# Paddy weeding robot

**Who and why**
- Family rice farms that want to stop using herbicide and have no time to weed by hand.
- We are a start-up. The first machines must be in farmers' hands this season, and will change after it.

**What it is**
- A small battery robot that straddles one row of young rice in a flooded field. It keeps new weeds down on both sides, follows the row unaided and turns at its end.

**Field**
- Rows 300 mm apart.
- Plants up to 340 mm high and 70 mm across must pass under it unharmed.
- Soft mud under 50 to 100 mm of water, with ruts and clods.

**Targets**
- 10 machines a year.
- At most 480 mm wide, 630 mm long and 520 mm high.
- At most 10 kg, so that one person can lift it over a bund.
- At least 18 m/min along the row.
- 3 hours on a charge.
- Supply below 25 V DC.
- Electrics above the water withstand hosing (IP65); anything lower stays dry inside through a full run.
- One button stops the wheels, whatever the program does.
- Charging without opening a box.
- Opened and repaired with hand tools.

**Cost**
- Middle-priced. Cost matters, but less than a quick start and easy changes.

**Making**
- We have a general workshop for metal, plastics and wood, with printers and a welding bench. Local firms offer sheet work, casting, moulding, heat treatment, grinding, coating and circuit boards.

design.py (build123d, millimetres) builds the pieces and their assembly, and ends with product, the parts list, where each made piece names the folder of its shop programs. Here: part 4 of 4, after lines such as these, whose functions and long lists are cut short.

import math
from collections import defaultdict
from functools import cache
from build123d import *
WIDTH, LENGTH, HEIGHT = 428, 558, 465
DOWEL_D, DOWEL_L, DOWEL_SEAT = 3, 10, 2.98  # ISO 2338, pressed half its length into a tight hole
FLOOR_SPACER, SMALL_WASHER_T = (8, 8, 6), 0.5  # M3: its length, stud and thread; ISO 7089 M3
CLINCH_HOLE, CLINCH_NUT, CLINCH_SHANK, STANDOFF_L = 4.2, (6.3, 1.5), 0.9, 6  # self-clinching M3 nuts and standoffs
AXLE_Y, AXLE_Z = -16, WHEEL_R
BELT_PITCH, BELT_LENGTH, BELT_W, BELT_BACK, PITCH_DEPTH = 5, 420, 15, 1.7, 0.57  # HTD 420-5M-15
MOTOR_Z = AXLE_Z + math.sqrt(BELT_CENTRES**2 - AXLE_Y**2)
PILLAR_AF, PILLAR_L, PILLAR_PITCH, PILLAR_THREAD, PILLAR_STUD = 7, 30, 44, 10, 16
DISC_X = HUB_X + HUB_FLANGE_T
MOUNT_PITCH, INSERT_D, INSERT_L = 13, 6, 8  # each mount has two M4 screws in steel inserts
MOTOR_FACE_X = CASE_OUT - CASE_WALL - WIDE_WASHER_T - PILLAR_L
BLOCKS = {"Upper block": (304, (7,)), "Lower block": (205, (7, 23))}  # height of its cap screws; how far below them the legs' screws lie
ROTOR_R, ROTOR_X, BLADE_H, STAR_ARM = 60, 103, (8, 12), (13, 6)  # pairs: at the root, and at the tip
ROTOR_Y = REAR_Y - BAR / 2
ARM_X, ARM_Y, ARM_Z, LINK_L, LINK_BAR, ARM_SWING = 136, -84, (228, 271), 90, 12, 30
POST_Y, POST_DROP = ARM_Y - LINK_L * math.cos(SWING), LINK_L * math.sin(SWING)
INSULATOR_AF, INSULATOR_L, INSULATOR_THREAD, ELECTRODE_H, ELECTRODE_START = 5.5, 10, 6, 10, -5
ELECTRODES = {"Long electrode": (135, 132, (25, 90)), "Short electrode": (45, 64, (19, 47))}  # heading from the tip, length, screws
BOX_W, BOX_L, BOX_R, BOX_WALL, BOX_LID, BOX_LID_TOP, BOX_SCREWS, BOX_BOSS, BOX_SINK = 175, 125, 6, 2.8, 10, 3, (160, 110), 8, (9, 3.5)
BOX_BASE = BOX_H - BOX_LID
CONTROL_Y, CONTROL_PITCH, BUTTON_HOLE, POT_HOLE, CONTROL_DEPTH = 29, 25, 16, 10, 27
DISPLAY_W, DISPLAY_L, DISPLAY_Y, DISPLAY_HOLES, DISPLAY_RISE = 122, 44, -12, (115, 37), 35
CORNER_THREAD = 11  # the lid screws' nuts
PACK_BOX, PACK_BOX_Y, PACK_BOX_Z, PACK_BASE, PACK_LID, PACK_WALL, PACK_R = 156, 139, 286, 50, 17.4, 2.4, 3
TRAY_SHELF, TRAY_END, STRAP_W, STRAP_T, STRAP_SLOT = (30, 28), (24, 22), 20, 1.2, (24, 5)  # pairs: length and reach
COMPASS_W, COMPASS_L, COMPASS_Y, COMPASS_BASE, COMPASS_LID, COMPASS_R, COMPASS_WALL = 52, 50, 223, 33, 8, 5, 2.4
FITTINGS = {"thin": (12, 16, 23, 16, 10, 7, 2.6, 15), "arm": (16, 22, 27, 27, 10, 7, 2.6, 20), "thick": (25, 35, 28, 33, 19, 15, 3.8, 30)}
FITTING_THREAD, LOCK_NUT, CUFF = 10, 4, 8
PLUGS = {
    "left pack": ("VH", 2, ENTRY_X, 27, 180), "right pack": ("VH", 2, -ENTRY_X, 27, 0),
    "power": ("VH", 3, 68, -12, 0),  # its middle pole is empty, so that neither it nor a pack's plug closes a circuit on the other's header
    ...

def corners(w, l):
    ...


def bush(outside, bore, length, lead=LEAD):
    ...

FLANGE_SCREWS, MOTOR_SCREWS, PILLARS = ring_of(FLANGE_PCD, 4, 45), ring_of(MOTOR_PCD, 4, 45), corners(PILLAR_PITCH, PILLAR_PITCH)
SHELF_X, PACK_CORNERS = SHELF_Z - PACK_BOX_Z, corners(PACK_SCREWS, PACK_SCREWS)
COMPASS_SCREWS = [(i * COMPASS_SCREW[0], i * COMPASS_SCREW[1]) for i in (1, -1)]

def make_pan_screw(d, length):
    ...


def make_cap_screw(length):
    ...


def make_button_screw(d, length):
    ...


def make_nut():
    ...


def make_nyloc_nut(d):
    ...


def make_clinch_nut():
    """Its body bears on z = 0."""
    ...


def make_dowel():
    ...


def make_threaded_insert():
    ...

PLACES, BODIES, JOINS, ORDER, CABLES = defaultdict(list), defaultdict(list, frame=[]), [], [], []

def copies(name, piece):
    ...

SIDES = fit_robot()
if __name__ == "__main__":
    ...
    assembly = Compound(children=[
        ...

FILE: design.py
        *copies("Screw M3x8", make_pan_screw(3, 8)),  # Screw M3x8
        *copies("Screw M3x10", make_pan_screw(3, 10)),  # Screw M3x10
        *copies("Screw M3x12", make_pan_screw(3, 12)),  # Screw M3x12
        *copies("Screw M3x16", make_pan_screw(3, 16)),  # Screw M3x16
        *copies("Screw M3x25", make_pan_screw(3, 25)),  # Screw M3x25
        *copies("Screw M4x8", make_pan_screw(4, 8)),  # Screw M4x8
        *copies("Screw M4x12", make_pan_screw(4, 12)),  # Screw M4x12
        *copies("Screw M4x16", make_pan_screw(4, 16)),  # Screw M4x16
        *copies("Screw M4x25", make_pan_screw(4, 25)),  # Screw M4x25
        *copies("Button screw M3x12", make_button_screw(3, 12)),  # Button screw M3x12
        *copies("Button screw M4x12", make_button_screw(4, 12)),  # Button screw M4x12
        *copies("Button screw M4x16", make_button_screw(4, 16)),  # Button screw M4x16
        *copies("Cap screw M4x16", make_cap_screw(16)),  # Cap screw M4x16
        *copies("Cap screw M4x20", make_cap_screw(20)),  # Cap screw M4x20
        *copies("Cap screw M4x30", make_cap_screw(30)),  # Cap screw M4x30
        *copies("Nut M3", make_nut()),  # Nut M3
        *copies("Nyloc nut M3", make_nyloc_nut(3)),  # Nyloc nut M3
        *copies("Nyloc nut M4", make_nyloc_nut(4)),  # Nyloc nut M4
        *copies("Clinch nut", make_clinch_nut()),  # Clinch nut
        *copies("Clinch standoff", bush(CLINCH_HOLE, 3, STANDOFF_L, 0)),  # Clinch standoff
        *copies("Threaded insert", make_threaded_insert()),  # Threaded insert
        *copies("Dowel", make_dowel()),  # Dowel
    ])

    def made(material, finish, *names, **more):
        return {name: {"folder": name.lower().replace(" ", "_"), "material": material, "finish": finish, **more} for name in names}

    def handed(*names):
        return [f"{name} {hand}" for name in names for hand in SIDES]

    def bought(what, material, finish, grams, **more):
        return {"bought": what, "material": material, "finish": finish, "grams": grams, **more}

    def thread(male, d, pitch, z0, z1, x=0, y=0):
        return {"male": male, "d": d, "pitch": pitch, "from": [x, y, z0], "to": [x, y, z1]}

    def nuts(d, places, z, depth):
        return [thread(False, d, {3: 0.5, 4: 0.7}[d], z, z - depth, x, y) for x, y in places]

    def spacer(d, length, stud, depth):
        return [thread(True, d, {3: 0.5, 4: 0.7}[d], 0, -stud), *nuts(d, [(0, 0)], length, depth)]

    def hinge(name, parent, body, hand, x, y, z, **more):
        return {"name": f"{hand} {name}", "type": "hinge", "on": parent, "moves": f"{hand} {body}", "at": [x if hand == "left" else -x, y, z], "axis": [1, 0, 0], **more}

    BLACK, GREY, PALE, WHITE, STAINLESS = "black plastic", "#8792a2 plastic", "#dcdce0 plastic", "white plastic", {"material": "stainless steel 304", "finish": "stainless steel"}
    MOTOR = "DC gear motor 36 mm, brushed, with thermal switch, 12 V 12 W, 100:1, 50 rpm, 1.55 N m"
    CONTROL_BOX, BATTERY_BOX, COMPASS_BOX = (f"stock enclosure {size}, IP67" for size in ("175 x 125 x 60", "156 x 156 x 67", "52 x 50 x 41"))
    DISPLAY = "character display module 16 x 2, 122 x 44, I2C, 5 V 0.1 W"
    POWER_SWITCH, STOP_SWITCH = "push switch 16 mm square, latching, IP65, 30 V 6 A", "stop push button 16 mm round, latching, two break contacts, IP65, 30 V 1 A"
    PANEL_THREAD = [thread(True, BUTTON_HOLE, 1, 0, -12)]
    RAISED = {f"{hand} arm": -ARM_SWING for hand in SIDES}

    product = {
        "name": "Paddy field weeding robot",
        "yearly": 10,
        "pieces": {
            **made("aluminium 6061-T6", "aluminium", "Hoop corner", "Top rail", "Front leg", "Rear leg", "Cross bar", "Hanger", *BLOCKS),
            **made("aluminium 6061-T6", "aluminium", "Motor plate", "Bearing bridge", "Belt strut", "Motor pulley", "Axle pulley", "Bearing housing", "Bearing spacer", "Race spacer", "Wheel hub"),
            **made("aluminium 5052-H32", "aluminium", "Deck", "Front float plate", "Belt flange", "Wheel disc", "Paddle", "Battery tray", "Board plate", *ELECTRODES, *handed("Front plate", "Rear plate", "Rear float plate", "Head plate")),
            **made("stainless steel 304", "#26262a paint", "Rotor star"),
            **made("stainless steel 304", "stainless steel", "End washer", "Rotor axle", "Pivot pin", "Nose wire"),
            **made("stainless steel 420", "stainless steel", "Axle"),
            **made("foam", "#8fd0e0 plastic", *handed("Front float", "Rear float", "Head float")),  # extruded polystyrene, 35 kg/m3
            **made("PVC", GREY, "Case lid", "Motor box", "Motor box lid", "Beam cover", *handed("Drive case", "Side beam")),
            **made("foam", "black rubber", "Case gasket", "Motor lid gasket", "Motor box gasket", "Battery pad"),  # closed-cell EPDM
            **made("acetal (POM)", WHITE, "Link", "Post", "Post foot"),
            **made("FR4", "green", "Controller board"),
            "Control box": bought(f"base of {CONTROL_BOX}", "ASA", PALE, 160, threads=nuts(4, corners(*BOX_SCREWS), BOX_BASE, CORNER_THREAD)),
            "Control lid": bought(f"clear lid with seal of {CONTROL_BOX}", "PC", "clear", 95),
            "Control seal": bought(f"clear lid with seal of {CONTROL_BOX}", "silicone", "dark grey rubber", 2),
            **{f"Battery box {hand}": bought(f"base of {BATTERY_BOX}, holes for the {hand} side", "ASA", PALE, 170, threads=nuts(4, PACK_CORNERS, PACK_BASE, CORNER_THREAD)) for hand in SIDES},
            "Battery lid": bought(f"lid with seal of {BATTERY_BOX}", "ASA", PALE, 100),
            "Battery seal": bought(f"lid with seal of {BATTERY_BOX}", "silicone", "dark grey rubber", 2),
            "Compass box": bought(f"base of {COMPASS_BOX}", "ASA", PALE, 27, threads=nuts(3, COMPASS_SCREWS, COMPASS_BASE, CORNER_THREAD)),
            "Compass lid": bought(f"lid with seal of {COMPASS_BOX}", "ASA", PALE, 10),
            "Compass seal": bought(f"lid with seal of {COMPASS_BOX}", "silicone", "dark grey rubber", 1),
            "Vent": bought("breather vent M12 x 1.5 with ePTFE membrane and O-ring, IP68", "PA6", BLACK, 2, threads=[thread(True, 12, 1.5, 0, -FITTING_THREAD)]),
            "Gearmotor": bought(MOTOR, "mild steel S235", "zinc steel", 375, threads=[thread(False, 3, 0.5, 0, 7, x, y) for x, y in MOTOR_SCREWS]),
            "Gearmotor shaft": bought(MOTOR, "steel C45", "steel", 12),
            "Belt": bought(f"timing belt HTD {BELT_LENGTH}-{BELT_PITCH}M-{BELT_W}", "rubber CR", "black rubber", 24, flexible=True),
            "Bearing inner ring": {"bought": "BEARING 6000", **STAINLESS},
            "Bearing outer ring": {"bought": "BEARING 6000", **STAINLESS},
            "Pulley bearing inner ring": {"bought": "BEARING 6801", **STAINLESS},
            "Pulley bearing outer ring": {"bought": "BEARING 6801", **STAINLESS},
            "Rotor bush": bought("flanged plain bush ISO 3547 8 x 10 x 10, wear-resistant polymer for use under water", "acetal (POM)", BLACK, 0.6),
            "V-ring": bought("V-ring seal V-14A", "rubber NBR", "black rubber", 0.5),
            "Shaft seal": bought("double-lip shaft seal 14 x 22 x 7", "rubber NBR", "black rubber", 4),
            "O-ring": {"bought": "ORING 32x2", "material": "rubber NBR"},
            "Circlip": bought("circlip DIN 472 26 x 1.2", "stainless spring steel 301", "stainless steel", 1.5, flexible=True),
            "Key": bought("parallel key DIN 6885 A 3 x 3 x 12", "stainless steel 304", "stainless steel", 0.8),
            "E-clip": {"bought": "DIN6799 3.2", "flexible": True, **STAINLESS},
            "Box spacer": bought("spacer 4.5 x 9 x 3", "ABS", WHITE, 0.2),
            "Pillar": bought(f"hexagon spacer M4 x {PILLAR_L}, female and male {PILLAR_STUD} long", "aluminium 6061-T6", "aluminium", 4, threads=spacer(4, PILLAR_L, PILLAR_STUD, PILLAR_THREAD)),
            "Insulator": bought(f"nylon hexagon spacer M3 x {INSULATOR_L}, male and female", "PA6", WHITE, 0.3, threads=spacer(3, INSULATOR_L, INSULATOR_THREAD, INSULATOR_THREAD)),
            "Floor spacer": bought(f"hexagon spacer M3 x {FLOOR_SPACER[0]}, male and female", "aluminium 6061-T6", "aluminium", 0.6, threads=spacer(3, *FLOOR_SPACER)),
            "Gap pad": bought("soft thermal gap pad 20 x 20 x 5, 3 W/mK, insulating, self-adhesive", "silicone", "dark grey rubber", 5),
            "Clinch nut": {"bought": "CLINCH M3", **STAINLESS},
            "Clinch standoff": {"bought": f"STANDOFF M3x{STANDOFF_L}", **STAINLESS},
            "Threaded insert": bought(f"threaded insert M4 in M{INSERT_D} x {INSERT_L}, with locking coat", "stainless steel 304", "stainless steel", 0.8, threads=[thread(True, INSERT_D, 1, 0, -INSERT_L), *nuts(4, [(0, 0)], 0, INSERT_L)]),
            "Lock washer": bought("serrated lock washer DIN 6798 A 4.3", "stainless spring steel 301", "stainless steel", 0.2),
            **{f"Sealing washer M{d}": bought(f"bonded sealing washer M{d}, stainless with EPDM lip", "stainless steel 304", "stainless steel", 0.3) for d in (3, 4)},
            **{f"Washer M{d}": {"bought": f"ISO7089 M{d}", **STAINLESS} for d in (3, 4)},
            "Wide washer": bought("wide washer ISO 7093 M4", "stainless steel 304", "stainless steel", 0.8),
            "Dowel": {"bought": f"ISO2338 {DOWEL_D}x{DOWEL_L}", **STAINLESS},
            **{name: {"bought": f"ISO7045 {name.split()[1]}", **STAINLESS} for name in PLACES if name.startswith("Screw")},
            **{name: {"bought": f"ISO4762 {name.split()[2]}", **STAINLESS} for name in PLACES if name.startswith("Cap screw")},
            **{name: {"bought": f"ISO7380 {name.split()[2]}", **STAINLESS} for name in PLACES if name.startswith("Button screw")},
            "Nut M3": {"bought": "ISO4032 M3", **STAINLESS},
            "Nyloc nut M3": {"bought": "ISO10511 M3", **STAINLESS},
            "Nyloc nut M4": {"bought": "ISO10511 M4", **STAINLESS},
            **{f"Fitting {kind}": bought(f"conduit fitting M{d} x 1.5 with seal, IP67", "PA6", BLACK, round(body**2 / 45), threads=[thread(True, d, 1.5, 0, -FITTING_THREAD)]) for kind, (d, body, *_) in FITTINGS.items()},
            **{f"Lock nut {kind}": bought(f"lock nut M{d} x 1.5", "PA6", BLACK, round(d / 12), threads=[thread(False, d, 1.5, 0, LOCK_NUT)]) for kind, (d, *_) in FITTINGS.items()},
            **{name: bought("corrugated flexible conduit 10 mm", "PA6", BLACK, 2 if "Compass" in name else 5, flexible=True) for name in ("Compass conduit", *handed("Motor conduit"))},
            **{name: bought("highly flexible corrugated conduit 19 mm, least bend radius 35", "PA6", BLACK, 12, flexible=True) for name in handed("Battery conduit")},
            "Conduit clip": bought("push-mount cable tie", "PA6", BLACK, 0.5),
            "Loom tie": bought("cable tie 2.5 x 100", "PA6", WHITE, 0.1, flexible=True),
            "Electrode terminal": bought("insulated ring terminal M3, tinned", "copper", WHITE, 0.6),
            "Earth terminal": bought("insulated ring terminal M3, tinned, black", "copper", BLACK, 0.6),
            "Battery": bought("lithium-polymer battery pack 7.4 V 6000 mAh with protection circuit and thermistor", "PVC", "#30409a plastic", 330),
            "Fuse holder": bought("fuse holder with blade fuse 32 V 5 A", "PA6", BLACK, 8),
            "Battery strap": bought(f"hook-and-loop battery strap {STRAP_W} x 220", "fabric", "black fabric", 3, flexible=True),
            "Charge socket": bought("panel socket, 4 poles, 4 A, IP68, with sealing cap, M16 x 1.5", "PA6", BLACK, 10, threads=[thread(True, 16, 1.5, 0, -FITTING_THREAD)]),
            "Pack socket": bought("XT30 (2+2) socket in a screw-down holder, 15 A", "PA6", "#e8b820 plastic", 6),
            "Pack plug": bought("XT30 (2+2) plug, keyed, 15 A", "PA6", "#e8b820 plastic", 3),
            "Receptacle": bought("insulated push-on receptacle 2.8 x 0.5", "brass C260", WHITE, 0.4),
            "Head wire seal": bought("sealing insert 8 x 8 for three wires", "rubber EPDM", "black rubber", 0.4),
            "Motor wire seal": bought("sealing insert 8 x 8 for two wires", "rubber EPDM", "black rubber", 0.4),
            "Power button": bought(POWER_SWITCH, "PA6", BLACK, 9, threads=PANEL_THREAD),
            "Power cap": bought(POWER_SWITCH, "PC", "#2fcf72 plastic", 1),
            "Stop button": bought(STOP_SWITCH, "PA6", BLACK, 9, threads=PANEL_THREAD),
            "Stop cap": bought(STOP_SWITCH, "PC", "#d8141e plastic", 1),
            "Selector": bought("selector switch 16 mm, two positions, IP65, 30 V 1 A", "PA6", BLACK, 10, threads=PANEL_THREAD),
            "Button nut": bought("panel nut M16 x 1", "PA6", BLACK, 1, threads=[thread(False, BUTTON_HOLE, 1, 0, 3)]),
            "Potentiometer": bought("potentiometer 10 k, 16 mm, IP65, with shaft and panel seals", "zinc", "zinc steel", 9, threads=[thread(True, POT_HOLE, 0.75, -BOX_LID_TOP, 2.5)]),
            "Potentiometer nut": bought("panel nut M10 x 0.75", "brass C360", "nickel", 1, threads=[thread(False, POT_HOLE, 0.75, 0, 2)]),
            "Knob": bought("push-on knob 17 mm for a knurled 6 mm shaft", "ABS", BLACK, 2),
            "Display board": bought(DISPLAY, "FR4", "#1f9a55 plastic", 22),
            "Display bezel": bought(DISPLAY, "steel DC01", "black paint", 12),
            "Display glass": bought(DISPLAY, "glass", "#66806a plastic", 26),
            "Display pillar": bought("hexagon spacer M3 x 35, male and female", "aluminium 6061-T6", "aluminium", 2.5, threads=spacer(3, DISPLAY_RISE, 6, 7)),
            "Compass module": bought("compass sensor module with pitch and roll, I2C, 5 V 0.1 W", "FR4", "#b02020 plastic", 2),
            **{f"Plug {series}{poles}": bought(f"JST {series} header and keyed plug, {poles} poles, {10 if series == 'VH' else 3} A", "PA6", WHITE, 1) for series, poles, *_ in PLUGS.values()},
        },
        "bodies": dict(BODIES),
        "joins": JOINS,
        "joints": [joint for hand in SIDES for joint in (
            hinge("wheel", "frame", "wheel", hand, DISC_X, AXLE_Y, AXLE_Z),
            hinge("motor", "frame", "motor shaft", hand, MOTOR_FACE_X, 0, MOTOR_Z),
            hinge("rotor", "frame", "rotor", hand, ROTOR_X, ROTOR_Y, ROTOR_R),
            hinge("arm", "frame", "upper link", hand, ARM_X, ARM_Y, ARM_Z[1], range=[-2 * ARM_SWING, 0], holds_by="load"),
            hinge("lower link", "frame", "lower link", hand, ARM_X, ARM_Y, ARM_Z[0]),
            hinge("head", f"{hand} upper link", "head", hand, ARM_X, POST_Y, ARM_Z[1] - POST_DROP),
        )],
        "loops": [{"between": [f"{hand} lower link", f"{hand} head"], "at": [ARM_X * i, POST_Y, ARM_Z[0] - POST_DROP], "axis": [1, 0, 0]} for hand, i in zip(SIDES, (1, -1))],
        "stops": [{"joint": f"{hand} arm", "at": end, "between": [link, side["plate"]]} for hand, side in SIDES.items() for end, link in zip((-2 * ARM_SWING, 0), side["links"])],
        "couples": [{"follows": f"{hand} motor", "drive": f"{hand} wheel", "between": side["pulleys"], "belt": side["belt"]} for hand, side in SIDES.items()],
        # 1.55 N m and 50 rpm at the gearhead, 4 to 3 by the belt; the controller limits the duty to 12 V. 37.5 rpm is 22 m/min, and 20 with slip
        # The drivers limit the current to 2.6 A, which is the peak, in both directions
        "drives": [{"joint": f"{hand} wheel", "by": side["motor"], "rated": 2, "peak": 4, "speed": 225, "brake": False} for hand, side in SIDES.items()],
        "rolls": {"along": [0, -1, 0], "wheels": [[f"{hand} {joint}", side[rim]] for hand, side in SIDES.items() for joint, rim in (("wheel", "tyre"), ("rotor", "star"))]},
        # Pack rail: two 7.4 V packs in series, 14.8 V, 5.3 A at most; each has an XT30 plug, a 5 A fuse, and two 0.75 mm2 leads in a thick conduit to a VH plug
        # Charging: each pack from an isolated two-cell charger, 2 A, through the capped socket in its box, with the middle tap and the thermistor
        # Switched rail: 14.8 V, 5.3 A, through the green power button, on two 0.75 mm2 leads to the outer poles of a three-pole VH plug
        # Motor rail: 14.8 V, 5.2 A, through relay K1, which closes only when a resistor has charged the rail
        # Stop button: two break contacts, on the blue loom. One breaks K1's coil and the charging resistor; the other puts both drivers to sleep through gate U5, and is read by U1
        # Logic rails: 5 V, 0.1 A, from regulator U2; 3.3 V, 1 mA, from regulator U3
        # Left and right motor: drivers U6 and U7, which limit the current, brake by shorting the motor, and shut off when hot or shorted; two 0.33 mm2 leads in each side conduit; no holding brakes or encoders
        # Four electrodes: capacitance converter U4, on the green screened leads of the head conduits, whose screens it drives; the black wire earths the plate
        # Compass and display: I2C and 5 V, four wires each. Selectors and knobs: inputs of U1, on the blue loom
        # Tilt, from the compass: in ruts and on sunken rotors the robot drives on. U1 eases off in reverse only while the tail is lifting, and drops the relay only after 2 s past 45 degrees
        "cables": CABLES,
        "order": ORDER,
        "show": [
            {"move": {"roll": 330, **RAISED}, "seconds": 1.8},
            {"move": {"roll": 560, "left arm": -55, "right arm": -10}, "seconds": 1.3, "steady": True},
            {"move": {"roll": 790, "left arm": -10, "right arm": -55}, "seconds": 1.3, "steady": True},
            {"move": {"roll": 1100, "left arm": 0, "right arm": 0}, "seconds": 1.8},
        ],
        "spec": {"size": [WIDTH, LENGTH, HEIGHT], "grams": 7500, "volts": 14.8, "watts": 19, "run_hours": 3},  # 19 W is the mean draw
    }
